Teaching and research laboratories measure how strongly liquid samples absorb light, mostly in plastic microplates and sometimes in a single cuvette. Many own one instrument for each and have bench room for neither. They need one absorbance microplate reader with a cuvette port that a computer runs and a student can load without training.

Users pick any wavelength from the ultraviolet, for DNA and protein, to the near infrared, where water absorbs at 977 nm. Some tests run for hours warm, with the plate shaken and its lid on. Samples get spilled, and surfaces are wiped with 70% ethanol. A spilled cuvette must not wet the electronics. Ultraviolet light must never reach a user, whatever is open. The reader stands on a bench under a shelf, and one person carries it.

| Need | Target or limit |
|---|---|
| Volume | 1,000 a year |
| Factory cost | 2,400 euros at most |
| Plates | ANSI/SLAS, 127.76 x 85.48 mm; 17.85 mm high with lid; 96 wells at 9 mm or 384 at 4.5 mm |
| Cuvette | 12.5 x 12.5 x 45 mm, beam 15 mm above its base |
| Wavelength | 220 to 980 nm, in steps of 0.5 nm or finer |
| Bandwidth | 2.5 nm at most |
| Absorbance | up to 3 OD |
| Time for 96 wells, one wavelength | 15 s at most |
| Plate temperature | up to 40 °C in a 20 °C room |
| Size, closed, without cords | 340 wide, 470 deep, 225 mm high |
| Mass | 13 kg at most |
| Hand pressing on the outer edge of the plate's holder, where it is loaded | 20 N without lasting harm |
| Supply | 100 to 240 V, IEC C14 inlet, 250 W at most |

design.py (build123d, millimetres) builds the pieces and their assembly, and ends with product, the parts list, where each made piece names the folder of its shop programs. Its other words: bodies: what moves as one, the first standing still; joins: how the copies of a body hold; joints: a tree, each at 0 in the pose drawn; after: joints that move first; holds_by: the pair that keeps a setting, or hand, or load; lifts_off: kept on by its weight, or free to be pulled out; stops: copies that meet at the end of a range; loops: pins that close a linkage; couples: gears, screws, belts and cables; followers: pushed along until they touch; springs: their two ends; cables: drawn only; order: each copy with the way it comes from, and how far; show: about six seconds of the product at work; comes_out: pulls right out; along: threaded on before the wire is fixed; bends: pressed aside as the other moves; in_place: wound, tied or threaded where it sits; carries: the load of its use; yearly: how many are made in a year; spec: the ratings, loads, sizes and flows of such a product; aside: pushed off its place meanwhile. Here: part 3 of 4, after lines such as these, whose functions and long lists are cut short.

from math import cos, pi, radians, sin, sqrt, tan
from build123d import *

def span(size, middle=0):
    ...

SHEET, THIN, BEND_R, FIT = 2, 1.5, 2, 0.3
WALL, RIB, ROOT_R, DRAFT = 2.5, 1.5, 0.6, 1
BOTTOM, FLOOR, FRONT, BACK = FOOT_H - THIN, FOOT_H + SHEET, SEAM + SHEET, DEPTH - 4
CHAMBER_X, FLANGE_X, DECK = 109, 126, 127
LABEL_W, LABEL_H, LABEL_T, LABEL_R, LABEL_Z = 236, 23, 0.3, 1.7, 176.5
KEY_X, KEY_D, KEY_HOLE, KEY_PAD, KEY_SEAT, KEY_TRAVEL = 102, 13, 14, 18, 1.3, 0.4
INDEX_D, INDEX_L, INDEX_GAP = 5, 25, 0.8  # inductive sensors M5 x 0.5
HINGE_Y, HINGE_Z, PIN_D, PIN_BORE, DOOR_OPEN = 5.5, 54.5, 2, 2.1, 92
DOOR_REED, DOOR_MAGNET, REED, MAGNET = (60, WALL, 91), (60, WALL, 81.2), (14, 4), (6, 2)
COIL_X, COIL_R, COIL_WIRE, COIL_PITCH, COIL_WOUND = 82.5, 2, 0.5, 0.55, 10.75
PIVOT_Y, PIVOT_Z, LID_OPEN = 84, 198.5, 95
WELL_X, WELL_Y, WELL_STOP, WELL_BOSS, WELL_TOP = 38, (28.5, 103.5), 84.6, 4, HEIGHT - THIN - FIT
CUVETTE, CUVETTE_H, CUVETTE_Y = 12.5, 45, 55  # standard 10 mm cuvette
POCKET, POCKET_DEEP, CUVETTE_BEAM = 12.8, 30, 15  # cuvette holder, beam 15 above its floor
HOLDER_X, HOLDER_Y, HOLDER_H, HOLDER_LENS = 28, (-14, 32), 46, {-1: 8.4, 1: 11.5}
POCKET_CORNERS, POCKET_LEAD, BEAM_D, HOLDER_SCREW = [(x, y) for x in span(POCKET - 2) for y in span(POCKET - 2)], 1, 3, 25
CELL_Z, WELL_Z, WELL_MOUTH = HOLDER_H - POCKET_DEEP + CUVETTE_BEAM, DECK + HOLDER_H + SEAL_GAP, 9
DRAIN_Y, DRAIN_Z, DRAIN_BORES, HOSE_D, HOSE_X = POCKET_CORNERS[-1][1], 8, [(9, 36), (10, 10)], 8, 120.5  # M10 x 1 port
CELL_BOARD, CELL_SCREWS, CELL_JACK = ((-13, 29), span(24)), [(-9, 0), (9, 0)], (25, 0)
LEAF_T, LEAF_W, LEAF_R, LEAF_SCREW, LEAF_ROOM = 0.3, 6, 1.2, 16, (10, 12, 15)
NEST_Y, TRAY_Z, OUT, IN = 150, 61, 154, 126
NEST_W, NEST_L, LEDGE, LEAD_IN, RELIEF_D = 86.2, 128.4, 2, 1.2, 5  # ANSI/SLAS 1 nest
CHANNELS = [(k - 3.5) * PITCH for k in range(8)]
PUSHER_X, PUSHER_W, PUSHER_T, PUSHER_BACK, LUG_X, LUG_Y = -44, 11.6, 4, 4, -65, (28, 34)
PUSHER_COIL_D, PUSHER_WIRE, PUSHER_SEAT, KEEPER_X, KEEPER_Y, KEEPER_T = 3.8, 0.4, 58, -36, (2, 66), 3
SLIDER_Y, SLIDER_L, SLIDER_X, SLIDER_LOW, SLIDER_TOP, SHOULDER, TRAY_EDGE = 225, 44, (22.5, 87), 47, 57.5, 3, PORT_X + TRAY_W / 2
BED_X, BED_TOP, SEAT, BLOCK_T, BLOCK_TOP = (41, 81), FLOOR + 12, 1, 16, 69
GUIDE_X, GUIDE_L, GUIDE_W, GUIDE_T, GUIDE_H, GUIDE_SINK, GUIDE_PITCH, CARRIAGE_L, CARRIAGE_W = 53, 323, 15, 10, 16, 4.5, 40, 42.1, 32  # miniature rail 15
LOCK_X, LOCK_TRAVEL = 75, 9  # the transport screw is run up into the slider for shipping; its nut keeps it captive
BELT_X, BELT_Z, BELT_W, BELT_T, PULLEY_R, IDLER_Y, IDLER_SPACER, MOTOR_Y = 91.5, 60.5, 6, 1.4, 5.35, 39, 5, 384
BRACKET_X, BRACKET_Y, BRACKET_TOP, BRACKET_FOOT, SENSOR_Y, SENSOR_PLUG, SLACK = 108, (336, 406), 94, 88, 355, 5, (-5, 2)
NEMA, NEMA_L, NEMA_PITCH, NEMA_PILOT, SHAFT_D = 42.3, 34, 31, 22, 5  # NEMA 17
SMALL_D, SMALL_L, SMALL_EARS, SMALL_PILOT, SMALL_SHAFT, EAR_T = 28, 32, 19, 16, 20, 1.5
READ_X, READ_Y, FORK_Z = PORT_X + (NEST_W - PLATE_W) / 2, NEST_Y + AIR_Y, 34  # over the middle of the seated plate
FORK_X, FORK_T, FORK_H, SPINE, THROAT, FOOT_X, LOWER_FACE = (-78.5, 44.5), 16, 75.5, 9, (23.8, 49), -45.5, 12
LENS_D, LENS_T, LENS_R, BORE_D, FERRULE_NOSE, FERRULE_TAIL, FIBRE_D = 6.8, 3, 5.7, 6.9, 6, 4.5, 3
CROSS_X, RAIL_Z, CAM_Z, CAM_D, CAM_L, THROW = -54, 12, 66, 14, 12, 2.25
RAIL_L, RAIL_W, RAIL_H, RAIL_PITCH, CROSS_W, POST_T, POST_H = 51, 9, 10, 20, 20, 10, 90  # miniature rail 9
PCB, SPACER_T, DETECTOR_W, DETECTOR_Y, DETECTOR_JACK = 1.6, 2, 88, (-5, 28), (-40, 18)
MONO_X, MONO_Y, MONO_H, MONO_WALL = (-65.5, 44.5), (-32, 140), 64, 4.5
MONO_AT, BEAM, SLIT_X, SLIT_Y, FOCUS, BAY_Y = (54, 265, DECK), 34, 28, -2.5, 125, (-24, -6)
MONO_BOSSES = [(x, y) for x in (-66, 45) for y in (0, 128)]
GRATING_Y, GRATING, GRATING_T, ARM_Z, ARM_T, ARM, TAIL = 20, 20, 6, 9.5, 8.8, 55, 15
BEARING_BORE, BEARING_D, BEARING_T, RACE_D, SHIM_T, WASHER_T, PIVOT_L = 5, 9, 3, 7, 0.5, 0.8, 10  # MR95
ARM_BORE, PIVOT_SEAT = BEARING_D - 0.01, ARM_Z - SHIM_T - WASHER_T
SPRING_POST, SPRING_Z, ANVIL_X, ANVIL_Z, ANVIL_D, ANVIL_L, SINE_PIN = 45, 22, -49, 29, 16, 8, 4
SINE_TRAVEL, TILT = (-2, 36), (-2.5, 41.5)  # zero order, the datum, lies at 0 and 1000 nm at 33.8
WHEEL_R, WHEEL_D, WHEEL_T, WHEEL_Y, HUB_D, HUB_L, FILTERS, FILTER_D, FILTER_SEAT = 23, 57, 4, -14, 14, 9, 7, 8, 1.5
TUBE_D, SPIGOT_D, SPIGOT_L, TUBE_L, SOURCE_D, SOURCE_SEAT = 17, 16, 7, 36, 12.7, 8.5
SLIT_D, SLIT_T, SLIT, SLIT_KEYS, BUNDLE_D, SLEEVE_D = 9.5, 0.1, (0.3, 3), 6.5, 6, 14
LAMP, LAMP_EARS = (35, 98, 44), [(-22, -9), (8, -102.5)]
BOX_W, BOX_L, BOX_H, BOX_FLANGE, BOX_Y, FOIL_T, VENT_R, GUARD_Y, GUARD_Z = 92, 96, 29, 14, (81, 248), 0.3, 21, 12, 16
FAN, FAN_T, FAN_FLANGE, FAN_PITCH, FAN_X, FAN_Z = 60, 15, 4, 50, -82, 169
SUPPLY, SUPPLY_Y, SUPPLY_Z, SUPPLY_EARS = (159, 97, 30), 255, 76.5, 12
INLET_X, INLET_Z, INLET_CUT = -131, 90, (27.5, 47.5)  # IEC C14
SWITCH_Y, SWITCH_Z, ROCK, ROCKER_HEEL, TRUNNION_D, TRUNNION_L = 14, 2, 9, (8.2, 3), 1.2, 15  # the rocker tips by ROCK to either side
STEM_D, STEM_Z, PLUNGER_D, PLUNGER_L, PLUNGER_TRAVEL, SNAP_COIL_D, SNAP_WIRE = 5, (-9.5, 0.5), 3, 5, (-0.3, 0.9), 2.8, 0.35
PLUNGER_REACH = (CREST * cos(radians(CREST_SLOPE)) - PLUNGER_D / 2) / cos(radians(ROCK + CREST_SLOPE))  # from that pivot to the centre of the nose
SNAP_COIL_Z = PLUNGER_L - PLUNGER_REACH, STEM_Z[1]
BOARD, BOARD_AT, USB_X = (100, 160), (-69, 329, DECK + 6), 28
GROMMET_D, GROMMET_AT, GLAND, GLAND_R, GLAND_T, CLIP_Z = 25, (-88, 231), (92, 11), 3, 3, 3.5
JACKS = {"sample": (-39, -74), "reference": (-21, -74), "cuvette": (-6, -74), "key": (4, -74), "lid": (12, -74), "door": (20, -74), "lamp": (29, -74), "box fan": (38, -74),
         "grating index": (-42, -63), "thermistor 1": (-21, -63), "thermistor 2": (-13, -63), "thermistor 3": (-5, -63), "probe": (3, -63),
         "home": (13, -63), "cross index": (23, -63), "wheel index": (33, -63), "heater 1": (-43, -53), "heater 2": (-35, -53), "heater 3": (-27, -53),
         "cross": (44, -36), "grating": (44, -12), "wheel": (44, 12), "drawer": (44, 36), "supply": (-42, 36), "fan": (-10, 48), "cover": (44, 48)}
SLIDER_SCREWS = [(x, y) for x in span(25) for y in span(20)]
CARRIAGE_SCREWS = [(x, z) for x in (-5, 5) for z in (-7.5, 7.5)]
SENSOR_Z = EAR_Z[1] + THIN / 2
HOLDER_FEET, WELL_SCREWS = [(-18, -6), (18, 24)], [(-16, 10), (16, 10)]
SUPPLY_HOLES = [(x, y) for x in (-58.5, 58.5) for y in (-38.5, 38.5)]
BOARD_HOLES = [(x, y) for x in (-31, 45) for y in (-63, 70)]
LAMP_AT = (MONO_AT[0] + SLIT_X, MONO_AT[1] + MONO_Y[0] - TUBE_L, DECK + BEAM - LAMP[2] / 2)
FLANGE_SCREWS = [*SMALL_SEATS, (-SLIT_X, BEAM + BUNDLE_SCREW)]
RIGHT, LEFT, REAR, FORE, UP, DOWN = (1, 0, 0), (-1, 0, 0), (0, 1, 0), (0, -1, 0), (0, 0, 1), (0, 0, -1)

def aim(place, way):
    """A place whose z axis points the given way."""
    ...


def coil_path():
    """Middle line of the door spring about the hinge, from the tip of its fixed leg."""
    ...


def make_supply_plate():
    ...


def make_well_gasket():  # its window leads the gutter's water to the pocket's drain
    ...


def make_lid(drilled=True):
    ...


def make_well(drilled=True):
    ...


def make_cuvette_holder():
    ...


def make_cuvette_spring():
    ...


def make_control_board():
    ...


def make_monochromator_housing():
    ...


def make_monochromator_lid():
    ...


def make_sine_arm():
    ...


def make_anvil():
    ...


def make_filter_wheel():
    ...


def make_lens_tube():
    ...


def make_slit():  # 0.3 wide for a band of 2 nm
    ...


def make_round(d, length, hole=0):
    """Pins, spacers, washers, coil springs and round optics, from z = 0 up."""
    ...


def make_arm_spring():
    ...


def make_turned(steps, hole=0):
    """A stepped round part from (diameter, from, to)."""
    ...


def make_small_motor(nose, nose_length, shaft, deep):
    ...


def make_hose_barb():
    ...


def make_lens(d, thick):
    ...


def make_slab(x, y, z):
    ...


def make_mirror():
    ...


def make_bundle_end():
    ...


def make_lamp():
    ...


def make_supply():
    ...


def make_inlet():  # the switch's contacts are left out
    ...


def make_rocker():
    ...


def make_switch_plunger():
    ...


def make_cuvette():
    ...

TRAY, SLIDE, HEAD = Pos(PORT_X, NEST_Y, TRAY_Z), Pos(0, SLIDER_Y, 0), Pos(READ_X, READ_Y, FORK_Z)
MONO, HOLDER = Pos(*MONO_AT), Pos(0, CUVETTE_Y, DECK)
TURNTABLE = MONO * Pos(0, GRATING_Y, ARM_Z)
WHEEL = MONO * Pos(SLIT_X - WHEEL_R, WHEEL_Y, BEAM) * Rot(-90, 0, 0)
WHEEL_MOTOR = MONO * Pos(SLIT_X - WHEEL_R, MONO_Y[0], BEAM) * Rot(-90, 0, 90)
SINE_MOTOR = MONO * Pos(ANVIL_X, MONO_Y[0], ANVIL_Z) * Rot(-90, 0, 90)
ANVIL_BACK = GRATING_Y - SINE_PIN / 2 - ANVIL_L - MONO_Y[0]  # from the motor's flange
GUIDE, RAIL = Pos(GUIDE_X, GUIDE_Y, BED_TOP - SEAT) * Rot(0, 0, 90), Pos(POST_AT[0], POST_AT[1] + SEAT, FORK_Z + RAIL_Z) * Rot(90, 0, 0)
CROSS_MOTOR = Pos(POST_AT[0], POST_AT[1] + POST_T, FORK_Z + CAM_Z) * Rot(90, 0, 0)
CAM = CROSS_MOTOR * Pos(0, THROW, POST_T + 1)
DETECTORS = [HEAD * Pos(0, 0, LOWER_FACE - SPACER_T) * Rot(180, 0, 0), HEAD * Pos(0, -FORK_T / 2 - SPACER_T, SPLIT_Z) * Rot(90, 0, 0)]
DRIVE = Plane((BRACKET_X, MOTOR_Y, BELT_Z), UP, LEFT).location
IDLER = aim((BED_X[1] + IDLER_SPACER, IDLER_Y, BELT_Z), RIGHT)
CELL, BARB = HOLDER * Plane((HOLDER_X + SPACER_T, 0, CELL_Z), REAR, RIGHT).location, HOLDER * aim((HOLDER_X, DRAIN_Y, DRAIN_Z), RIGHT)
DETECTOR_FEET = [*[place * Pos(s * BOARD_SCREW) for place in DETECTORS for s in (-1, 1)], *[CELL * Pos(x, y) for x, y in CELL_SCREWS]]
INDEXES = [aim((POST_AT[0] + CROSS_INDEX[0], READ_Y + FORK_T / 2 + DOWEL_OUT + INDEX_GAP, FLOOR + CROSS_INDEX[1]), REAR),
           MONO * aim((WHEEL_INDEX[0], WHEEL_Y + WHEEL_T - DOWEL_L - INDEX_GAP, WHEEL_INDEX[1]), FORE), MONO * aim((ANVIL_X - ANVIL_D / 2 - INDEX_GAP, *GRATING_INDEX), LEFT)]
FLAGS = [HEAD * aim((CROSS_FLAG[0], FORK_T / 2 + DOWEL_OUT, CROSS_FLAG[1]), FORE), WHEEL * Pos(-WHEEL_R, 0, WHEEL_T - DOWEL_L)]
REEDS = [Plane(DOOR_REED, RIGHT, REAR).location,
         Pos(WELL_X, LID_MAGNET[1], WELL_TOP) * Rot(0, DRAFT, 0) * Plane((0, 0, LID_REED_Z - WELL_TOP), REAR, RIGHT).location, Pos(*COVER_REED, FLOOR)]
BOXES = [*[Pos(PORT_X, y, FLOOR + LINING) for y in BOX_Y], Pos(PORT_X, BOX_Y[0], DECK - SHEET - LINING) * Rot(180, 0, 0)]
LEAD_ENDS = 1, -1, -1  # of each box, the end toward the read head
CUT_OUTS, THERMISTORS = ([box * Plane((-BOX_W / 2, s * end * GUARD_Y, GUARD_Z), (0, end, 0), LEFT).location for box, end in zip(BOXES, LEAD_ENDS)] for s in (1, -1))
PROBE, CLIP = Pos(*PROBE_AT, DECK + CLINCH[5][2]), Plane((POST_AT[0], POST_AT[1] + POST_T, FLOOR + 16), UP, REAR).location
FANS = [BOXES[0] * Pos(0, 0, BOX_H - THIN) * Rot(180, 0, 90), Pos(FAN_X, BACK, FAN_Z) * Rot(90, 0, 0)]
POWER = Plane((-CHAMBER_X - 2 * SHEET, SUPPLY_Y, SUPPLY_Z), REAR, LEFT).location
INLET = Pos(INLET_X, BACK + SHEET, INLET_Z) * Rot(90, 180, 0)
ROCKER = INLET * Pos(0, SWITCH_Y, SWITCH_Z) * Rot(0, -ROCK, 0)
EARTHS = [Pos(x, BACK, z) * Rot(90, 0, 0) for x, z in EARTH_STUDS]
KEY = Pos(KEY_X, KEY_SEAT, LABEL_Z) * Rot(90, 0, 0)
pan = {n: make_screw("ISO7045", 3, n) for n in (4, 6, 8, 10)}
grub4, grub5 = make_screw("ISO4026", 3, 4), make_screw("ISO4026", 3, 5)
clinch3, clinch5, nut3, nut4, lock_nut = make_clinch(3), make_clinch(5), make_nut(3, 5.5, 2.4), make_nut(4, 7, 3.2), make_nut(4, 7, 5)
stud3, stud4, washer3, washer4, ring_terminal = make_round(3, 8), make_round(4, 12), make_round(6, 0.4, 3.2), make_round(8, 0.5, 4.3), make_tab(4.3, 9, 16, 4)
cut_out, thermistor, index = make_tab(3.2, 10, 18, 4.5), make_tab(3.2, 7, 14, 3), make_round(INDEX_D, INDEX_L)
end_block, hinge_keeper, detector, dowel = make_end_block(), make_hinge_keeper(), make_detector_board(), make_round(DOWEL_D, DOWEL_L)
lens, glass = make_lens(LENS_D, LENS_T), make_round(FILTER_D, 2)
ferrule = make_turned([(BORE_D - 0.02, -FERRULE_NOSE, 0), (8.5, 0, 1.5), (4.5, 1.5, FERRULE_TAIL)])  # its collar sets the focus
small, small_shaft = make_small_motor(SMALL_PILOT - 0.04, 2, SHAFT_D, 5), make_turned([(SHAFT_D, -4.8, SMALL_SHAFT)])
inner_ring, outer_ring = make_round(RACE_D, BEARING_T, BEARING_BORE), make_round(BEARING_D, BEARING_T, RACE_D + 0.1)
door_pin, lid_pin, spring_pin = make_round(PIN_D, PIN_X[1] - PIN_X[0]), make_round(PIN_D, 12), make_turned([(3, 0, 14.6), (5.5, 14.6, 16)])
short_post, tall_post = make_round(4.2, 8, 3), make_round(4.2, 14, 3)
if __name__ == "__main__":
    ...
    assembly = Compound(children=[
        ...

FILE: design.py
        *[place * Pos(0, 0, PCB) * pan[8] for place in DETECTOR_FEET],  # Detector screw
        *[place * index for place in INDEXES],  # Index sensor
        *[place * dowel for place in FLAGS],  # Index pin
        MONO * make_monochromator_housing(),  # Monochromator housing-1
        *[MONO * aim((x, y, -SHEET), DOWN) * pan[8] for x, y in MONO_BOSSES],  # Housing screw
        MONO * Pos(0, 0, MONO_H) * make_monochromator_lid(),  # Monochromator lid-1
        *[MONO * Pos(x, y, MONO_H + THIN) * pan[8] for x, y in MONO_BOSSES],  # Monochromator screw
        MONO * Pos(0, SLIT_Y + FOCUS, BEAM) * make_mirror(),  # Mirror-1
        MONO * Pos(SLIT_X, SLIT_Y, BEAM) * Rot(90, 0, 0) * make_slit(),  # Slit-1
        MONO * Pos(-SLIT_X, MONO_Y[0], BEAM) * make_bundle_end(),  # Fibre bundle end-1
        *[MONO * aim((x, MONO_Y[0] - EAR_T, z), FORE) * pan[8] for x, z in FLANGE_SCREWS],  # Flange screw
        TURNTABLE * make_sine_arm(),  # Sine arm-1
        *[TURNTABLE * Pos(0, 0, z) * outer_ring for z in (0, ARM_T - BEARING_T)],  # Bearing outer ring
        *[TURNTABLE * Pos(0, 0, z) * inner_ring for z in (0, ARM_T - BEARING_T)],  # Bearing inner ring
        MONO * Pos(0, GRATING_Y, PIVOT_SEAT) * make_round(9, WASHER_T, 4.3),  # Pivot washer-1
        TURNTABLE * Pos(0, 0, -SHIM_T) * make_round(RACE_D, SHIM_T, BEARING_BORE + 0.1),  # Pivot shim-1
        TURNTABLE * Pos(0, 0, ARM_T) * make_round(RACE_D, PIVOT_L - SHIM_T - ARM_T, BEARING_BORE + 0.2),  # Wave washer-1
        TURNTABLE * Pos(0, 0, -SHIM_T) * make_turned([(4, -8, 0), (BEARING_BORE - 0.02, 0, PIVOT_L), (9, PIVOT_L, PIVOT_L + 4)]),  # Shoulder screw-1
        TURNTABLE * Pos(0, 0, BEAM - ARM_Z) * make_slab(span(GRATING), (-GRATING_T, 0), span(GRATING)),  # Grating-1
        TURNTABLE * Pos(-ARM, 0, 0.5) * make_round(SINE_PIN, 24),  # Sine pin-1
        *[TURNTABLE * Pos(TAIL, y, 1) * spring_pin for y in (0, SPRING_POST)],  # Spring pin
        MONO * aim((TAIL, GRATING_Y + 1.5, SPRING_Z), REAR) * make_arm_spring(),  # Arm spring-1
        SINE_MOTOR * make_small_motor(SLEEVE_D, 30, 4, 28),  # Grating motor-1
        SINE_MOTOR * make_turned([(4, -26, ANVIL_BACK), (3, ANVIL_BACK, ANVIL_BACK + 4)]),  # Grating motor rod-1
        SINE_MOTOR * Pos(0, 0, ANVIL_BACK) * make_anvil(),  # Anvil-1
        WHEEL_MOTOR * small,  # Wheel motor-1
        WHEEL_MOTOR * small_shaft,  # Wheel motor shaft-1
        WHEEL * make_filter_wheel(),  # Filter wheel-1
        WHEEL * aim((0, -SHAFT_D / 2 - 4, -HUB_L / 2), FORE) * grub4,  # Wheel set screw-1
        *[WHEEL * Rot(0, 0, 360 * k / FILTERS) * Pos(WHEEL_R, 0, FILTER_SEAT) * glass for k in range(FILTERS)],  # Order filter
        MONO * aim((SLIT_X, MONO_Y[0] - TUBE_L, BEAM), REAR) * make_lens_tube(),  # Lens tube-1
        MONO * aim((SLIT_X, MONO_Y[0] - SOURCE_SEAT, BEAM), REAR) * make_lens(SOURCE_D, 4.5),  # Source lens-1
        MONO * aim((SLIT_X + SPIGOT_D / 2 + 5, MONO_Y[0] + SPIGOT_L / 2, BEAM), RIGHT) * grub5,  # Tube set screw-1
        Pos(*LAMP_AT) * make_lamp(),  # Flash lamp-1
        *[Pos(LAMP_AT[0] + x, LAMP_AT[1] + y, DECK - SHEET) * tall_post for x, y in LAMP_EARS],  # Lamp standoff
        *[Pos(*LAMP_AT) * Pos(x, y, EAR_T) * pan[6] for x, y in LAMP_EARS],  # Lamp screw
        HOLDER * make_cuvette_holder(),  # Cuvette holder-1
        *[HOLDER * aim((x, y, -SHEET), DOWN) * pan[8] for x, y in HOLDER_FEET],  # Holder screw
        HOLDER * Pos(0, 0, HOLDER_H) * make_cuvette_spring(),  # Cuvette spring-1
        HOLDER * Pos(0, LEAF_SCREW, HOLDER_H + LEAF_T) * pan[6],  # Leaf screw-1
        *[HOLDER * aim((s * seat, 0, CELL_Z), (s, 0, 0)) * lens for s, seat in HOLDER_LENS.items()],  # Cuvette lens
        HOLDER * aim((-HOLDER_X, 0, CELL_Z), LEFT) * ferrule,  # Cuvette ferrule-1
        HOLDER * Pos(-HOLDER_SCREW, 0, CELL_Z + BORE_D / 2 + 5) * grub5,  # Holder set screw-1
        BARB * make_hose_barb(),  # Drain barb-1
        HOLDER * Pos(0, 0, HOLDER_H) * make_well_gasket(),  # Well gasket-1
        HOLDER * Pos(0, (CUVETTE - POCKET) / 2, HOLDER_H - POCKET_DEEP) * make_cuvette(),  # Cuvette-1
        Pos() * make_well(),  # Cuvette well-1
        *[Pos(x, CUVETTE_Y + y, WELL_Z + WALL) * pan[10] for x, y in WELL_SCREWS],  # Well screw
        Pos() * make_lid(),  # Lid-1
        *[aim((s * (WELL_X + WELL_BOSS), PIVOT_Y, PIVOT_Z), (-s, 0, 0)) * lid_pin for s in (-1, 1)],  # Lid pin
        Pos(*BOARD_AT) * make_control_board(),  # Control board-1
        *[Pos(BOARD_AT[0] + x, BOARD_AT[1] + y, DECK - SHEET) * short_post for x, y in BOARD_HOLES],  # Board standoff
        *[Pos(*BOARD_AT) * Pos(x, y, PCB) * pan[6] for x, y in BOARD_HOLES],  # Board screw
        POWER * make_supply(),  # Power supply-1
        POWER * Pos(0, 0, -SHEET) * make_supply_plate(),  # Supply plate-1
        *[POWER * aim((x, y, -SHEET), DOWN) * pan[4] for x, y in SUPPLY_HOLES],  # Supply screw
        INLET * make_inlet(),  # Mains inlet-1
        ROCKER * make_rocker(),  # Rocker-1
        ROCKER * Pos(0, 0, SNAP_COIL_Z[0]) * make_round(SNAP_COIL_D, SNAP_COIL_Z[1] - SNAP_COIL_Z[0], SNAP_COIL_D - 2 * SNAP_WIRE),  # Switch spring-1
        ROCKER * Pos(0, 0, -PLUNGER_REACH) * make_switch_plunger(),  # Switch plunger-1
        *[place * Pos(0, 0, -SHEET) * stud4 for place in EARTHS],  # Earth stud
        *[place * Rot(0, 0, 90) * ring_terminal for place in EARTHS],  # Earth terminal
        *[place * Pos(0, 0, 1) * washer4 for place in EARTHS],  # Lock washer
        *[place * Pos(0, 0, 1.5) * nut4 for place in EARTHS],  # Earth nut
    ])


def made(name, material, finish, **more):
    return {name: {"folder": name.lower().replace(" ", "_"), "material": material, "finish": finish, **more}}


def standard(size, *names):
    return {name: {"bought": size} for name in names}


def unit(sold_as, material, finish, grams, *names, **more):
    return {name: {"bought": sold_as, "material": material, "finish": finish, "grams": grams, **more} for name in names}


def thread(d, start, end, male=False, pitch=None):
    return {"male": male, "d": d, "pitch": pitch or {3: 0.5, 4: 0.7, 5: 0.8}[d], "from": start, "to": end}


def each(name, last, first=1):
    return [f"{name}-{k}" for k in range(first, last + 1)]


def joined(copies, host, how):
    return [[copy, host, how] for copy in copies]


def put(copies, way=None, travel=30):
    """A step of assembly; a name without a number is that piece's only copy."""
    copies = [copies if copies[0] == "@" or copies[-1].isdigit() else copies + "-1"] if isinstance(copies, str) else copies
    return {"put": copies, "from": way, "travel": travel} if way else {"put": copies}


def group(name, way, travel, *steps):
    return [{"group": name, "steps": list(steps)}, put("@" + name, way, travel)]


def heated_box(k, top):
    """The steps that build the k-th air box."""
    return [put(f"Air box-{k}"), put(each("Box nut", 3 * k, 3 * k - 2), top, 10), put(f"Foil heater-{k}", [-v for v in top], 40), put([f"Thermal cut-out-{k}", f"Thermistor-{k}"], LEFT),
            put([f"Tab screw-{n}" for n in (k, k + 3)], LEFT), put([f"Tab nut-{n}" for n in (k, k + 3)], RIGHT)]


def at(place, x=0, y=0, z=0):
    return [round(v, 2) for v in (place * Pos(x, y, z)).position]


def cable(points, d=2, finish="grey plastic", start="frame"):
    """A lead through points; its first lies on the body start."""
    ways = [list((Vector(b) - Vector(a)).normalized()) for a, b in zip([points[0], *points], [*points[1:], points[-1]])]
    return {"d": d, "finish": finish, "through": [[start if k == 0 else "frame", list(p), way] for k, (p, way) in enumerate(zip(points, ways))]}


def pair(points, d=1.4):
    """Two leads side by side."""
    return [cable([(x + s, y + s, z + s * (0 < k < len(points) - 1)) for k, (x, y, z) in enumerate(points)], d, colour) for s, colour in ((-d / 2, "red plastic"), (d / 2, "black plastic"))]


def to_jack(name):
    x, y = JACKS[name]
    return [at(Pos(*BOARD_AT), x, y, z) for z in (28, 14, PCB)]


def from_chamber(name):
    """Up through lining and bushing, and on to the board."""
    turn = 2 * pi * list(JACKS).index(name) / len(JACKS)
    return [(GROMMET_AT[0] + 2.5 * cos(turn), GROMMET_AT[1] + 2.5 * sin(turn), z) for z in (DECK - 16, DECK - 5, DECK + 12)] + to_jack(name)


def terminal(k):
    return [at(POWER, SUPPLY[0] / 2 - 9 + out, 9.5 * k, z) for out, z in ((0, 19.5), (5, 23), (16, 23))]


def box_leads(k, run):
    """A heater in series with the cut-out on its own box, and that box's thermistor."""
    def on_box(*points):
        return [at(BOXES[k], x, LEAD_ENDS[k] * y, z) for x, y, z in points]
    foil, tabs, away = BOX_H - THIN - FOIL_T, [at(CUT_OUTS[k], 18, y, 3) for y in (-1.5, 1.5)], [*on_box((-54, 44, 8), (-52, 53, 4)), *run]
    return [cable([tabs[0], *away, *from_chamber(f"heater {k + 1}")], 1.4, "red plastic"),
            cable([tabs[1], *on_box((-51, 43, 10), (-47, 51, 5), (-41, 45, 8), (-39, 43, 20), (-38, 43, foil))], 1.4, "red plastic"),
            cable([*on_box((-34, 43, foil), (-35, 43, 18), (-37, 45, 7), (-42, 53, 3)), *away[1:], *from_chamber(f"heater {k + 1}")], 1.4, "black plastic"),
            *pair([at(THERMISTORS[k], 14, 0, 2), *on_box((-54, 8, 12)), *away, *from_chamber(f"thermistor {k + 1}")], 1)]


ALU, SHEET_ALU, CASE, BLACK, SILICA = "aluminium 6061-T6", "aluminium 5052-H32", "PC-ABS V0", "black anodised aluminium", "fused silica"
WHITE, STAINLESS, FOAM = "#ecebe6 plastic", "stainless steel 304", ("foam", "black foam")
DRAWER_MOTOR, SMALL_MOTOR = "stepper motor, NEMA 17 flange, 34 long, 5 shaft with flat, 0.26 N m", "stepper motor 28 x 32, two-hole flange, shaft 5, 0.06 N m"
SINE_DRIVE, RAIL_UNIT = "captive linear stepper motor 28, stroke 38, 0.005 mm a step, 40 N", "profile rail and carriage miniature 9, 51 long"
FAN_UNIT = "axial fan 60 x 60 x 15, 24 V 2 W, 28 m3/h"
INLET_UNIT = ("IEC appliance inlet with switch and fuse, C14, 10 A, snap-in, 2 mm, linked inside, with fuse T4A, "
              f"rocker on a compression spring of wire {SNAP_WIRE}, 8 active coils, free length 8.5, 1.3 N/mm")
KEY_UNIT, IDLER_UNIT = "self-adhesive membrane key switch with metal dome, 13 mm, 3 N", "idler pulley GT2, 20 teeth, on ball bearings, bore 4"
GUIDE_UNIT, BEARING_UNIT = "profile rail and carriage miniature 15, standard, 323 long, 4.61 kN", "ball bearing MR95, 5 x 9 x 3"
BUNDLE = "quartz fibre bundle, slit end 0.3 x 3, mixed into nine legs of 0.35"
MM_A_DEGREE = 20 * 2 / 360  # 20 teeth of 2 mm
LOCK_TURN = LOCK_TRAVEL / 0.7 * 360
BUNDLE_TAIL = at(MONO, -SLIT_X, SLIT_Y - 42, BEAM)
LEFT_RUN, HIGH_RUN = [(-98, 196, 42), (-100, 220, 75)], [(-96, 146, 114), (-98, 166, 116), (-98, 186, 116), (-97, 215, 112)]
LOW_RUN = [(-50, 148, 30), (-47, 176, 30), (-54, 187, 36), *[at(CLIP, 0, y, CLIP_Z) for y in (9, -9)], *LEFT_RUN]
OVER_OPTICS = [(135, 374, 150), (128, 372, 190), (110, 372, 196), (60, 370, 196.5), (0, 367, 196), (-20, 365, 188)]

product = {
    "name": "Absorbance microplate reader with cuvette port",
    "yearly": 1000,

    "pieces": {
        **made("Chassis", SHEET_ALU, BLACK), **made("Hood", SHEET_ALU, BLACK), **made("Air box", SHEET_ALU, BLACK),
        **made("Cover", SHEET_ALU, "#4a5470 paint"), **made("Bezel", CASE, WHITE), **made("Door", CASE, WHITE, inside="black paint"),
        **made("Lid", CASE, WHITE, inside="black paint"), **made("Cuvette well", CASE, "black plastic"), **made("Label", "PET", "#0b3585 plastic"),
        **made("Hatch", SHEET_ALU, BLACK), **made("Supply plate", SHEET_ALU, "aluminium"), **made("Hinge keeper", SHEET_ALU, "aluminium"),
        **made("Port seal", *FOAM), **made("Fibre gland", *FOAM), **made("Motor seal", *FOAM), **made("Well gasket", *FOAM), **made("Floor lining", *FOAM),
        **made("Roof lining", *FOAM), **made("Side lining", *FOAM), **made("Front lining", *FOAM), **made("Rear lining", *FOAM), **made("Hatch lining", *FOAM),
        **made("Door spring", "stainless spring steel 301", "stainless steel", flexible=True),
        **made("Cuvette spring", "stainless spring steel 301", "stainless steel", flexible=True),
        **made("Pusher spring", STAINLESS, "stainless steel"), **made("Arm spring", STAINLESS, "stainless steel"),
        **made("Carrier", ALU, BLACK), **made("Pusher", "acetal (POM)", "black plastic"), **made("Keeper", STAINLESS, "stainless steel"),
        **made("Slider", ALU, BLACK), **made("Belt clamp", STAINLESS, "stainless steel"), **made("End block", ALU, BLACK),
        **made("Guide bed", ALU, BLACK), **made("Motor bracket", SHEET_ALU, BLACK),
        **made("Read fork", ALU, BLACK), **made("Cross post", ALU, BLACK), **made("Eccentric", "brass C360", "brass"),
        **made("Cuvette holder", ALU, BLACK), **made("Monochromator housing", "aluminium A356", "black paint"),
        **made("Monochromator lid", SHEET_ALU, BLACK), **made("Sine arm", ALU, BLACK), **made("Anvil", "stainless steel 420", "ground steel"),
        **made("Filter wheel", ALU, BLACK), **made("Lens tube", ALU, BLACK), **made("Slit", STAINLESS, "stainless steel"),
        **made("Detector board", "FR4", "green"), **made("Cuvette board", "FR4", "green"), **made("Control board", "FR4", "green"),
        **standard("ISO7045 M3x4", "Supply screw"),  # the supply lets a screw in by 2 at most
        **standard("ISO7045 M3x6", "Cover screw", "Hood screw", "Tab screw", "Bracket screw", "Motor screw", "Sensor screw", "Lamp screw", "Leaf screw", "Board screw"),
        **standard("ISO7045 M3x8", "Bezel screw", "Cross motor screw", "Detector screw", "Housing screw", "Monochromator screw", "Flange screw", "Holder screw"),
        **standard("ISO7045 M3x10", "Box screw", "Well screw"), **standard("ISO7045 M4x10", "Bed screw", "Post screw"), **standard("ISO7045 M4x20", "Block screw"),
        **standard("ISO7045 M5x10", "Foot screw"), **standard("ISO7380 M3x10", "Keeper screw"),
        **standard("ISO4762 M3x8", "Clamp screw", "Rail screw"), **standard("ISO4762 M3x12", "Guide screw", "Slider screw"), **standard("ISO4762 M3x16", "Fork screw"),
        **standard("ISO4762 M4x20", "Carrier screw"), **standard("ISO4762 M4x25", "Idler screw"), **standard("ISO4762 M4x35", "Transport screw"),
        **standard("ISO4026 M3x4", "Ferrule set screw", "Wheel set screw"),
        **standard("ISO4026 M3x5", "Pulley set screw", "Eccentric set screw", "Tube set screw", "Holder set screw"),
        **standard("ISO7380 M4x25", "Fan screw"), **standard("ISO10511 M4", "Fan nut"), **standard("CLINCH M5", "Foot nut", "Probe nut"), **standard("INSERT M3x6", "Insert"),
        **standard("CLINCH M3", "Cover nut", "Hood nut", "Box nut", "Bracket nut", "Sensor nut"), **standard("ISO4032 M3", "Tab nut", "Panel nut"), **standard("ISO4032 M4", "Earth nut", "Transport nut"),
        **standard("STANDOFF M3x8", "Board standoff"), **standard("STANDOFF M3x14", "Lamp standoff"), **standard("STUD M4x12", "Earth stud"),
        **standard("STUD M3x8", "Panel stud"), **standard("ISO7089 M4", "Pivot washer"),
        **standard("ISO2338 4x24", "Sine pin"), **standard("ISO2338 3x8", "Dowel", "Index pin"), **standard("ISO2338 2x20", "Door pin"),
        **unit("round spacer M3 x 5, bore 3.2, outside 6, nylon", "pa6", "white plastic", 0.12, "Box spacer"),
        **unit("aluminium round spacer M4 x 5, plain, outside 8", "aluminium", "aluminium", 0.5, "Idler spacer"),
        **unit("round nylon spacer, 3.2 in 6, 2 long", "pa6", "white plastic", 0.05, "Board spacer"),
        **unit("tapered instrument foot, 25 across, 20 high, for an M5 screw", "rubber", "black rubber", 9, "Foot"),
        **unit("nylon snap bushing for cables, hole 25, sheet 2", "pa6", "black plastic", 1, "Grommet", flexible=True),
        **unit("self-adhesive cable clip 15 x 15, for 5 mm", "pa6", "black plastic", 0.5, "Cable clip"),
        **unit(KEY_UNIT, "polyester", "#0b3585 plastic", 0.4, "Key pad", "Eject key"),
        **unit("self-adhesive polyimide foil heater 24 V 25 W", "polyimide", "#c8811e plastic", 3, "Foil heater"),
        **unit("thermal cut-out with screw tab, 75 C, opens when hot, 6 A", "copper", "black plastic", 2, "Thermal cut-out"),
        **unit("NTC thermistor 10 k in a ring lug", "copper", "tin", 1, "Thermistor"),
        **unit("NTC air probe 10 k, stainless tube 4 x 44, M5", STAINLESS, "stainless steel", 4, "Air probe", threads=[thread(5, [0, 0, 0], [0, 0, -6], True)]),
        **unit("inductive proximity sensor M5 x 0.5, 25 long, range 1.5, 24 V, NPN", STAINLESS, "stainless steel", 3, "Index sensor",
               threads=[thread(INDEX_D, [0, 0, 0], [0, 0, INDEX_L], True, 0.5)]),
        **unit("self-adhesive reed switch 14 x 4 x 4, normally open, 15 AT, 0.5 A", "pa6", "black plastic", 0.5, "Reed switch"),
        **unit("neodymium block magnet 6 x 2 x 2, magnetised lengthwise", "neodymium", "black paint", 0.2, "Magnet"),
        **unit("hose barb fitting M10x1, hose 6 mm, straight, brass", "brass", "brass", 13.8, "Drain barb", threads=[thread(10, [0, 0, -1], [0, 0, -8], True, 1)]),
        **unit("headed pin 3 x 16, press fit, for a spring's hook", "stainless steel 303", "stainless steel", 1, "Spring pin"),
        **unit("hinge pin 2 x 12, knurled at one end", "stainless steel 303", "stainless steel", 0.3, "Lid pin"),
        **unit("toothed lock washer for M4", "spring steel", "zinc steel", 0.1, "Lock washer"),
        **unit("toothed lock washer for M3", "spring steel", "zinc steel", 0.05, "Cover washer"),  # earths the cover
        **unit("ring terminal M4", "copper", "tin", 1, "Earth terminal"),
        **unit(FAN_UNIT, "pbt, glass-filled", "black plastic", 22, "Fan", "Fan rotor"),
        **unit(GUIDE_UNIT, "bearing steel", "ground steel", 342, "Guide rail"),
        **unit(GUIDE_UNIT, "bearing steel", "ground steel", 59, "Guide carriage", threads=[thread(3, [y, x, GUIDE_H], [y, x, GUIDE_H - 4]) for x, y in SLIDER_SCREWS]),
        **unit(BEARING_UNIT, "bearing steel", "ground steel", 0.35, "Bearing outer ring", "Bearing inner ring"),
        **unit("shim ring 5 x 7 x 0.5", "spring steel", "ground steel", 0.07, "Pivot shim"),
        **unit("wave spring washer 5.2 x 7, 15 N at a height of 0.7", "spring steel", "blackened steel", 0.02, "Wave washer"),
        **unit("shoulder screw 5 x 10, M4, 12.9", "alloy steel", "blackened steel", 4, "Shoulder screw", threads=[thread(4, [0, 0, 0], [0, 0, -8], True)]),
        **unit(IDLER_UNIT, "aluminium", "aluminium", 2, "Idler"), **unit(IDLER_UNIT, "bearing steel", "ground steel", 1.5, "Idler hub"),
        **unit(DRAWER_MOTOR, "laminated steel", "black paint", 220, "Drawer motor",
               threads=[thread(3, [x, y, 0], [x, y, -4.5]) for x in span(NEMA_PITCH) for y in span(NEMA_PITCH)]),
        **unit(DRAWER_MOTOR, "stainless steel 303", "ground steel", 5, "Drawer motor shaft"),
        **unit("timing pulley GT2, 20 teeth, 6 mm belt, bore 5", "aluminium", "aluminium", 6, "Pulley", threads=[thread(3, [2.5, 0, 3.5], [8, 0, 3.5]), thread(3, [0, 2.5, 3.5], [0, 8, 3.5])]),
        **unit("timing belt GT2, 6 wide, 730 long", "rubber", "black rubber", 6, "Belt", flexible=True),
        **unit("slotted optical sensor 5 V", "pc", "black plastic", 2, "Home sensor"),
        **unit(RAIL_UNIT, "bearing steel", "ground steel", 19, "Cross rail"),
        **unit(RAIL_UNIT, "bearing steel", "ground steel", 16, "Cross carriage", threads=[thread(3, [x, y, RAIL_H], [x, y, RAIL_H - 3]) for x, y in CARRIAGE_SCREWS]),
        **unit(SMALL_MOTOR, "laminated steel", "black paint", 100, "Cross motor", "Wheel motor"),
        **unit(SMALL_MOTOR, "stainless steel 303", "ground steel", 4, "Cross motor shaft", "Wheel motor shaft"),
        **unit(SINE_DRIVE, "laminated steel", "black paint", 120, "Grating motor"),
        **unit(SINE_DRIVE, "stainless steel 303", "ground steel", 7, "Grating motor rod", threads=[thread(3, [0, 0, ANVIL_BACK], [0, 0, ANVIL_BACK + 4], True)]),
        **unit("fused silica lens 6.8 mm, biconvex, f 6.8", SILICA, "clear", 0.2, "Lower lens", "Upper lens"),
        **unit("fused silica lens 6.8 mm, f 12", SILICA, "clear", 0.2, "Cuvette lens"),
        **unit("fused silica lens 12.7 mm, f 20", SILICA, "clear", 1, "Source lens"),
        **unit("fused silica beam splitter prism 6 x 6 x 69, 10 to 90", SILICA, "clear", 6, "Beam splitter"),
        **unit("fused silica window 74 x 16 x 1", SILICA, "clear", 2.6, "Window"),
        **unit("order-sorting filter 8 x 2, set of seven, one of plain fused silica", "glass", "clear", 0.3, "Order filter"),
        **unit("concave mirror 76 x 24, f 125, UV aluminium", "glass", "chrome", 30, "Mirror"),
        **unit("plane grating 20 x 20 x 6, 1200 lines/mm", "glass", "chrome", 6, "Grating"),
        **unit(BUNDLE, STAINLESS, "stainless steel", 9, "Fibre bundle end"),
        **unit("fibre ferrule 6.9 x 6 with collar, on a leg of the bundle", STAINLESS, "stainless steel", 3, "Fibre ferrule", "Cuvette ferrule"),
        **unit("xenon flash lamp module 24 V 5 W, arc 3 mm", "aluminium", "aluminium", 170, "Flash lamp"),
        **unit("enclosed power supply 24 V 150 W, 6.5 A, 159 x 97 x 30, input 100 to 240 V", "aluminium", "aluminium", 480, "Power supply",
               threads=[thread(3, [x, y, 0], [x, y, 3]) for x, y in SUPPLY_HOLES]),
        **unit(INLET_UNIT, "pa6", "black plastic", 27, "Mains inlet"), **unit(INLET_UNIT, "pc", "red plastic", 1.5, "Rocker"),
        **unit(INLET_UNIT, "spring steel", "zinc steel", 0.06, "Switch spring"), **unit(INLET_UNIT, "pbt", "white plastic", 0.06, "Switch plunger"),
        **unit("96-well microplate, ANSI/SLAS", "PS", "clear", 65, "Microplate", prop=True),
        **unit("cuvette 12.5 x 12.5 x 45, 10 mm path", "quartz glass", "clear", 6, "Cuvette", prop=True),
    },
    "bodies": {
        "frame": ["Chassis-1"],
        "drawer": ["Carrier-1", "Keeper-1", "Slider-1", "Belt clamp-1", "Pusher spring-1", "Guide carriage-1",
                   *each("Keeper screw", 2), *each("Slider screw", 4), *each("Carrier screw", 2), *each("Clamp screw", 2)],
        "pusher": ["Pusher-1"], "plate": ["Microplate-1"], "door": ["Door-1", "Magnet-1"], "lid": ["Lid-1", "Magnet-2"], "cuvette": ["Cuvette-1"], "lock": ["Transport screw-1", "Transport nut-1"],
        "drive": ["Drawer motor shaft-1", "Pulley-1", *each("Pulley set screw", 2)], "idler": ["Idler-1"],
        "head": ["Read fork-1", "Cross carriage-1", "Beam splitter-1", "Window-1", "Index pin-1", *each("Fork screw", 4), *each("Lower lens", 8), *each("Upper lens", 8), *each("Fibre ferrule", 8),
                 *each("Ferrule set screw", 8), *each("Detector board", 2), *each("Board spacer", 4), *each("Detector screw", 4)],
        "eccentric": ["Cross motor shaft-1", "Eccentric-1", "Eccentric set screw-1"],
        "wheel": ["Wheel motor shaft-1", "Filter wheel-1", "Wheel set screw-1", "Index pin-2", *each("Order filter", FILTERS)],
        "anvil": ["Grating motor rod-1", "Anvil-1"],
        "arm": ["Sine arm-1", *each("Bearing outer ring", 2), "Grating-1", "Sine pin-1", "Spring pin-1"],
        "key": ["Eject key-1"], "rocker": ["Rocker-1", "Switch spring-1"], "plunger": ["Switch plunger-1"], "box rotor": ["Fan rotor-1"], "rear rotor": ["Fan rotor-2"],
    },
    "joins": [  # the thread glue on the other screws of drawer, drive, read head and monochromator is not listed
        *joined([*each("Foot nut", 4), *each("Cover nut", 4), *each("Earth stud", 2)], "Chassis-1", "press"),
        *joined([*each("Hood nut", 4), *each("Board standoff", 4), *each("Lamp standoff", 2), *each("Panel stud", 8), "Probe nut-1"], "Hood-1", "press"),
        *[[f"Box nut-{k + 1}", f"Air box-{k // 3 + 1}", "press"] for k in range(9)], *[[f"Foil heater-{k}", f"Air box-{k}", "glue"] for k in (1, 2, 3)],
        *joined([*each("Bracket nut", 2), *each("Sensor nut", 2)], "Motor bracket-1", "press"), ["Motor seal-1", "Motor bracket-1", "glue"],
        *joined(each("Insert", 4), "Bezel-1", "press"),  # the inserts are melted in
        *joined(["Label-1", "Key pad-1", "Reed switch-1"], "Bezel-1", "glue"), *joined(each("Lid pin", 2), "Cuvette well-1", "press"),
        ["Reed switch-2", "Cuvette well-1", "glue"], ["Magnet-1", "Door-1", "glue"], ["Magnet-2", "Lid-1", "glue"],
        ["Reed switch-3", "Chassis-1", "glue"], ["Magnet-3", "Cover-1", "glue"],
        *joined(["Port seal-1", "Floor lining-1", "Front lining-1", "Rear lining-1"], "Chassis-1", "glue"), ["Hatch lining-1", "Hatch-1", "glue"],
        *joined([*each("Fibre gland", 2), "Roof lining-1", "Side lining-1"], "Hood-1", "glue"), ["Grommet-2", "Hood-1", "snap"],
        *joined(["Grommet-1", "Mains inlet-1"], "Chassis-1", "snap"), *joined(each("Dowel", 2), "Guide bed-1", "press"),
        *joined(each("Dowel", 4, 3), "Cross post-1", "press"), ["Cable clip-1", "Cross post-1", "glue"], ["Index pin-1", "Read fork-1", "press"],
        *joined([*each("Lower lens", 8), *each("Upper lens", 8), "Beam splitter-1", "Window-1"], "Read fork-1", "glue"),
        *joined([*each("Cuvette lens", 2), "Well gasket-1"], "Cuvette holder-1", "glue"),
        *joined(each("Order filter", FILTERS), "Filter wheel-1", "glue"), ["Index pin-2", "Filter wheel-1", "press"],
        *joined(["Mirror-1", "Slit-1"], "Monochromator housing-1", "glue"), ["Spring pin-2", "Monochromator housing-1", "press"],
        *joined([*each("Bearing outer ring", 2), "Sine pin-1", "Spring pin-1"], "Sine arm-1", "press"), ["Grating-1", "Sine arm-1", "glue"], ["Source lens-1", "Lens tube-1", "glue"],
        *joined(each("Bearing inner ring", 2), "Shoulder screw-1", "glue"),  # retaining compound, which sets under the wave washer's preload
        ["Idler screw-1", "End block-1", "glue"], ["Anvil-1", "Grating motor rod-1", "glue"], ["Drain barb-1", "Cuvette holder-1", "glue"],  # thread glue
        ["Transport nut-1", "Transport screw-1", "glue"], ["Index sensor-1", "Cross post-1", "glue"], *joined(each("Index sensor", 3, 2), "Monochromator housing-1", "glue"),
    ],
    "joints": [
        {"name": "drive", "type": "hinge", "on": "frame", "moves": "drive", "at": at(DRIVE), "axis": RIGHT, "range": [-IN / MM_A_DEGREE, OUT / MM_A_DEGREE]},
        {"name": "idler", "type": "hinge", "on": "frame", "moves": "idler", "at": at(IDLER), "axis": RIGHT},
        {"name": "drawer", "type": "slide", "on": "frame", "moves": "drawer", "at": [GUIDE_X, SLIDER_Y, BED_TOP + 6], "axis": FORE, "range": [-IN, OUT]},
        {"name": "transport lock", "type": "screw", "on": "frame", "moves": "lock", "at": [LOCK_X, SLIDER_Y, FLOOR], "axis": UP, "pitch": 0.7, "range": [0, LOCK_TURN]},
        {"name": "door", "type": "hinge", "on": "frame", "moves": "door", "at": [0, HINGE_Y, HINGE_Z], "axis": RIGHT, "range": [0, DOOR_OPEN]},
        {"name": "pusher", "type": "slide", "on": "drawer", "moves": "pusher", "at": at(TRAY, PUSHER_X, 15, 5), "axis": REAR, "range": [0, PUSHER_BACK]},  # in an empty nest it runs 2 further, to the end of its groove
        {"name": "plate", "type": "slide", "on": "drawer", "moves": "plate", "at": at(TRAY, 0, -NEST_L / 2, LEDGE), "axis": UP, "range": [0, 15], "comes_out": True, "holds_by": "hand", "after": {"drive": OUT / MM_A_DEGREE}},
        {"name": "lid", "type": "hinge", "on": "frame", "moves": "lid", "at": [0, PIVOT_Y, PIVOT_Z], "axis": LEFT, "range": [0, LID_OPEN], "holds_by": "hand"},
        {"name": "cuvette", "type": "slide", "on": "frame", "moves": "cuvette", "at": at(HOLDER, z=CELL_Z), "axis": UP, "range": [0, POCKET_DEEP + 5], "comes_out": True, "lifts_off": True, "after": {"lid": LID_OPEN}},
        {"name": "shift", "type": "hinge", "on": "frame", "moves": "eccentric", "at": at(CROSS_MOTOR), "axis": REAR},
        {"name": "cross", "type": "slide", "on": "frame", "moves": "head", "at": at(RAIL, z=5), "axis": RIGHT, "range": [-THROW, THROW]},
        {"name": "filter", "type": "hinge", "on": "frame", "moves": "wheel", "at": at(WHEEL), "axis": REAR},
        {"name": "wavelength", "type": "slide", "on": "frame", "moves": "anvil", "at": at(SINE_MOTOR), "axis": REAR, "range": SINE_TRAVEL},
        {"name": "grating", "type": "hinge", "on": "frame", "moves": "arm", "at": at(TURNTABLE), "axis": DOWN, "range": TILT},
        {"name": "key", "type": "slide", "on": "frame", "moves": "key", "at": at(KEY), "axis": REAR, "range": [0, KEY_TRAVEL]},
        {"name": "switch", "type": "hinge", "on": "frame", "moves": "rocker", "at": at(ROCKER), "axis": UP, "range": [0, 2 * ROCK], "holds_by": ["Switch plunger-1", "Mains inlet-1"]},
        {"name": "switch plunger", "type": "slide", "on": "rocker", "moves": "plunger", "at": at(ROCKER, z=STEM_Z[0]), "axis": list(Plane(ROCKER).z_dir), "range": PLUNGER_TRAVEL},
        {"name": "box fan", "type": "hinge", "on": "frame", "moves": "box rotor", "at": at(FANS[0]), "axis": UP},
        {"name": "rear fan", "type": "hinge", "on": "frame", "moves": "rear rotor", "at": at(FANS[1]), "axis": REAR},
    ],
    "stops": [
        {"joint": "drawer", "at": OUT, "between": ["Slider-1", "End block-1"]}, {"joint": "drawer", "at": -IN, "between": ["Slider-1", "End block-2"]},
        {"joint": "transport lock", "at": 0, "between": ["Transport nut-1", "Guide bed-1"]}, {"joint": "transport lock", "at": LOCK_TURN, "between": ["Transport screw-1", "Chassis-1"]},
        {"joint": "door", "at": 0, "between": ["Door-1", "Bezel-1"]}, {"joint": "key", "at": KEY_TRAVEL, "between": ["Eject key-1", "Key pad-1"]},
        {"joint": "lid", "at": 0, "between": ["Lid-1", "Cuvette well-1"]}, {"joint": "lid", "at": LID_OPEN, "between": ["Lid-1", "Cuvette well-1"]},
        {"joint": "plate", "at": 0, "between": ["Microplate-1", "Carrier-1"]}, {"joint": "cuvette", "at": 0, "between": ["Cuvette-1", "Cuvette holder-1"]},
        *[{"joint": "switch", "at": end, "between": ["Rocker-1", "Mains inlet-1"]} for end in (0, 2 * ROCK)],
    ],
    "loops": [{"between": ["head", "eccentric"], "type": "slot", "at": at(CAM, z=12), "axis": REAR, "along": UP}],
    "couples": [
        {"follows": "drawer", "drive": "drive", "ratio": MM_A_DEGREE, "between": ["Slider-1", "Pulley-1"], "belt": "Belt-1"},
        {"follows": "idler", "drive": "drive", "between": ["Idler-1", "Pulley-1"], "belt": "Belt-1"},
    ],
    "followers": [
        {"joint": "door", "between": ["Door-1", "Carrier-1"], "toward": -1},
        {"joint": "pusher", "between": ["Pusher-1", "Chassis-1"], "toward": -1},
        {"joint": "grating", "between": ["Sine pin-1", "Anvil-1"], "toward": -1},
        {"joint": "switch plunger", "between": ["Switch plunger-1", "Mains inlet-1"], "toward": -1},
    ],
    "bends": [["Cuvette spring-1", "Cuvette-1"]],
    "springs": [
        {"copy": "Door spring-1", "from": ["frame", at(Pos(COIL_X, HINGE_Y, HINGE_Z), *coil_path() @ 0)], "to": ["door", at(Pos(COIL_X, HINGE_Y, HINGE_Z), *coil_path() @ 1)]},
        {"copy": "Pusher spring-1", "from": ["pusher", at(TRAY, PUSHER_X, LUG_Y[1], 5)], "to": ["drawer", at(TRAY, PUSHER_X, PUSHER_SEAT, 5)]},
        {"copy": "Arm spring-1", "from": ["arm", at(MONO, TAIL, GRATING_Y + 1.5, SPRING_Z)], "to": ["frame", at(MONO, TAIL, GRATING_Y + SPRING_POST - 1.5, SPRING_Z)]},
        {"copy": "Switch spring-1", "from": ["plunger", at(ROCKER, z=SNAP_COIL_Z[0])], "to": ["rocker", at(ROCKER, z=SNAP_COIL_Z[1])]},
    ],
    "cables": [  # the four leads of a motor and the three of lamp and sensors are drawn as two
        *[cable([at(HEAD, x, 0, FORK_H + FERRULE_TAIL), (READ_X + x, READ_Y, DECK + 9), (READ_X + 0.6 * x + 15, READ_Y + 8, DECK + 36),
                 (BUNDLE_TAIL[0], BUNDLE_TAIL[1] - 30, BUNDLE_TAIL[2] + 2), BUNDLE_TAIL], FIBRE_D, "black rubber", "head") for x in CHANNELS],
        cable([at(HOLDER, -HOLDER_X - FERRULE_TAIL, 0, CELL_Z), (-55, 58, 158), (-68, 85, 162), (-35, 130, 170), (20, 180, 168), (26, 205, 161), BUNDLE_TAIL], FIBRE_D, "black rubber"),
        cable([at(BARB, z=9), at(BARB, z=30), at(BARB, z=72), *[(HOSE_X, CUVETTE_Y + DRAIN_Y, z) for z in (DECK - 12, 70, 13)]], HOSE_D, "black rubber"),  # drain hose, which ends over a dish 10 high
        cable([at(CELL, *CELL_JACK, PCB), at(CELL, CELL_JACK[0] + 14, 0, 4), (30, 120, 142), (-75, 140, 140), (-80, 200, 150), *to_jack("cuvette")], 3),
        *pair([at(KEY), (KEY_X, FRONT + 12, LABEL_Z), (60, 110, 190), (-50, 190, 185), *to_jack("key")], 1),
        *pair([at(REEDS[0], REED[0] / 2, 0, 2), (80, 9, 100), (KEY_X, 14, LABEL_Z - 10), (KEY_X, FRONT + 12, LABEL_Z - 4), (60, 110, 187), (-45, 190, 183), *to_jack("door")], 1),
        *pair([at(REEDS[1], REED[0] / 2, 0, 2), (44, 70, 190), (44, 112, 186), (-48, 190, 180), *to_jack("lid")], 1),
        *pair([at(REEDS[2], REED[0] / 2, 0, 2), (143.5, 323, 28), (138, 340, 50), (132, 352, 84), (130, 360, 110), *OVER_OPTICS, *to_jack("cover")], 1),
        *pair([at(PROBE, z=5), at(PROBE, z=14), (-70, 130, 143), (-75, 200, 152), *to_jack("probe")], 1),
        *pair([(LAMP_AT[0] - LAMP[0] / 2, 130, 165), (45, 132, 175), (-20, 195, 180), *to_jack("lamp")], 2),
        *pair([at(WHEEL_MOTOR, -SMALL_D / 2, 0, -26), (55, 207, 186), (0, 215, 186), (-22, 235, 180), *to_jack("wheel")], 2),
        *pair([at(INDEXES[1], z=INDEX_L), (36, 212, 168), (24, 210, 183), (-24, 228, 183), *to_jack("wheel index")], 1),
        *pair([at(SINE_MOTOR, -SMALL_D / 2, 0, -26), (0, 208, 178), (-24, 230, 174), *to_jack("grating")], 2),
        *pair([at(INDEXES[2], z=INDEX_L), (-45, 276, 160), (-95, 272, 168), *to_jack("grating index")], 1),
        *pair([(137, MOTOR_Y, BELT_Z + NEMA / 2), *OVER_OPTICS, *to_jack("drawer")], 2),
        *pair([(BRACKET_X + 2, SENSOR_Y, SENSOR_Z), (122, SENSOR_Y, 74), (130, 360, 110), *OVER_OPTICS, *to_jack("home")], 1),
        *pair([at(FANS[1], 0, -FAN / 2, 8), (FAN_X, 396, 137), (FAN_X, 386, 138), (FAN_X, 379, 150), *to_jack("fan")]),
        cable([at(DETECTORS[0], *DETECTOR_JACK, PCB), (-76, 140, 37), (-72, 137, 31), *LOW_RUN, *from_chamber("sample")], 4, start="head"),
        cable([at(DETECTORS[1], *DETECTOR_JACK, PCB), (-78, 143, 108), *HIGH_RUN, *from_chamber("reference")], 4, start="head"),
        *box_leads(0, LOW_RUN), *box_leads(1, LEFT_RUN), *box_leads(2, HIGH_RUN),
        *pair([at(FANS[0], FAN / 2, 0, 8), (-34, 126, 34), *LOW_RUN, *from_chamber("box fan")]),
        *pair([at(CROSS_MOTOR, 0, 0, -SMALL_L), (-82, 223, 102), *from_chamber("cross")], 2),
        *pair([at(INDEXES[0], z=INDEX_L), (-100, 206, 92), (-98, 222, 100), *from_chamber("cross index")], 1),
        *[cable([*terminal(k), (-136, 350, 120), *[at(Pos(*BOARD_AT) * Pos(*JACKS["supply"]), x, pole, PCB + 3.5) for x in (-20, -10, -4.5)]], 2, colour) for k, pole, colour in ((-3, 2.5, "red plastic"), (-1, -2.5, "black plastic"))],
        cable([*terminal(3), (-135, 360, 80), at(INLET, 4, SWITCH_Y, -32)], 2.5, "brown plastic"),
        cable([*terminal(2), (-128, 360, 85), at(INLET, -4, SWITCH_Y, -32)], 2.5, "blue plastic"),
        *[cable([at(place, 0, 13, 4), at(place, 0, 11, 18), at(place, 0, 13, 38), *end], 2.5, "green and yellow plastic")
          for place, end in zip(EARTHS, ([(INLET_X, 370, 74), at(INLET, 0, -11.5, -32)], terminal(1)[::-1]))],
    ],
    "order": [  # plate and cuvette are really loaded by the user, and the endless belt is looped over its pulleys with the motor slid forward
        put("Chassis"), put([*each("Foot nut", 4), *each("Cover nut", 4)], UP), put(each("Earth stud", 2), REAR), put(each("Foot", 4), DOWN), put(each("Foot screw", 4), DOWN),
        put("Port seal", FORE), put("Grommet-1", FORE), put("Front lining", REAR), put("Rear lining", FORE), put("Floor lining", UP), put(each("Box spacer", 6), UP),
        *[put(each(name, 2), FORE) for name in ("Earth terminal", "Lock washer", "Earth nut")],
        *group("front box", UP, 60, *heated_box(1, UP), put(["Fan-1", "Fan rotor-1"], DOWN, 40), put(each("Fan screw", 2), UP), put(each("Fan nut", 2), DOWN)),
        *group("rear box", UP, 60, *heated_box(2, UP)), put(each("Box screw", 6), DOWN),
        *group("guide", UP, 80, put("Guide bed"), put(each("Dowel", 2), DOWN), put(["Guide rail-1", "Guide carriage-1"], UP),
               {**put(each("Guide screw", 8), UP), "aside": {"Guide carriage-1": [0, 160, 0]}}, put("Slider", UP), put(each("Slider screw", 4), UP)),
        put(each("Bed screw", 2), DOWN), put("Transport nut", RIGHT), put("Transport screw", DOWN, 40),
        *group("idler", UP, 70, put("End block-1"), put("Idler spacer", RIGHT), put(["Idler-1", "Idler hub-1"], RIGHT), put("Idler screw", RIGHT)),
        put("End block-2", UP, 50), put(each("Block screw", 4), DOWN),
        {"group": "tray", "steps": [put("Carrier"), put("Pusher", DOWN), put("Pusher spring", DOWN), put("Keeper", DOWN), put(each("Keeper screw", 2), UP), put("Microplate", UP)]},
        {"put": ["@tray"], "path": [[0, 25, 0], [0, 0, 160]]}, put(each("Carrier screw", 2), UP),
        {"group": "fork", "steps": [
            put("Read fork"), put("Index pin-1", REAR), put(each("Lower lens", 8), DOWN), put(each("Upper lens", 8), UP), put(["Beam splitter-1", "Window-1"], FORE),
            put(each("Fibre ferrule", 8), UP), put(each("Ferrule set screw", 8), REAR), put(each("Board spacer", 2), DOWN), put("Detector board-1", DOWN), put(each("Detector screw", 2), DOWN),
            put(each("Board spacer", 4, 3), FORE), put("Detector board-2", FORE), put(each("Detector screw", 4, 3), FORE)]},
        *group("cross slide", LEFT, 160, put("Cross post"), put(["Cross rail-1", "Cross carriage-1"], FORE), put(each("Rail screw", 2), FORE),
               put(["Cross motor-1", "Cross motor shaft-1"], REAR), put(each("Cross motor screw", 2), REAR), put("Eccentric", FORE), put("Eccentric set screw", UP),
               put("@fork", FORE), put(each("Fork screw", 4), FORE), put(["Index sensor-1", "Cable clip-1"], REAR)),
        put(each("Dowel", 4, 3), DOWN), put(each("Post screw", 2), DOWN),
        *group("motor", UP, 110, put("Motor bracket"), put(each("Bracket nut", 2), UP, 10), put(each("Sensor nut", 2), RIGHT), put("Motor seal", RIGHT),
               put(["Drawer motor-1", "Drawer motor shaft-1"], RIGHT), put(each("Motor screw", 4), LEFT),
               put("Pulley", LEFT), put("Pulley set screw-1", UP), put("Pulley set screw-2", REAR), put("Home sensor", LEFT), put(each("Sensor screw", 2), LEFT)),
        {"put": ["Belt-1"], "in_place": "wound"}, put(each("Bracket screw", 2), DOWN), put("Belt clamp", UP), put(each("Clamp screw", 2), UP),
        {"group": "tube", "steps": [put("Lens tube"), put("Source lens", REAR)]},
        {"group": "arm", "steps": [put("Sine arm"), *[put([f"Bearing {ring} ring-{k}" for ring in ("outer", "inner")], way) for k, way in ((1, DOWN), (2, UP))], put(["Sine pin-1", "Spring pin-1"], UP, 40)]},
        {"group": "wheel", "steps": [put("Filter wheel"), put("Index pin-2", FORE), put(each("Order filter", FILTERS), REAR)]},
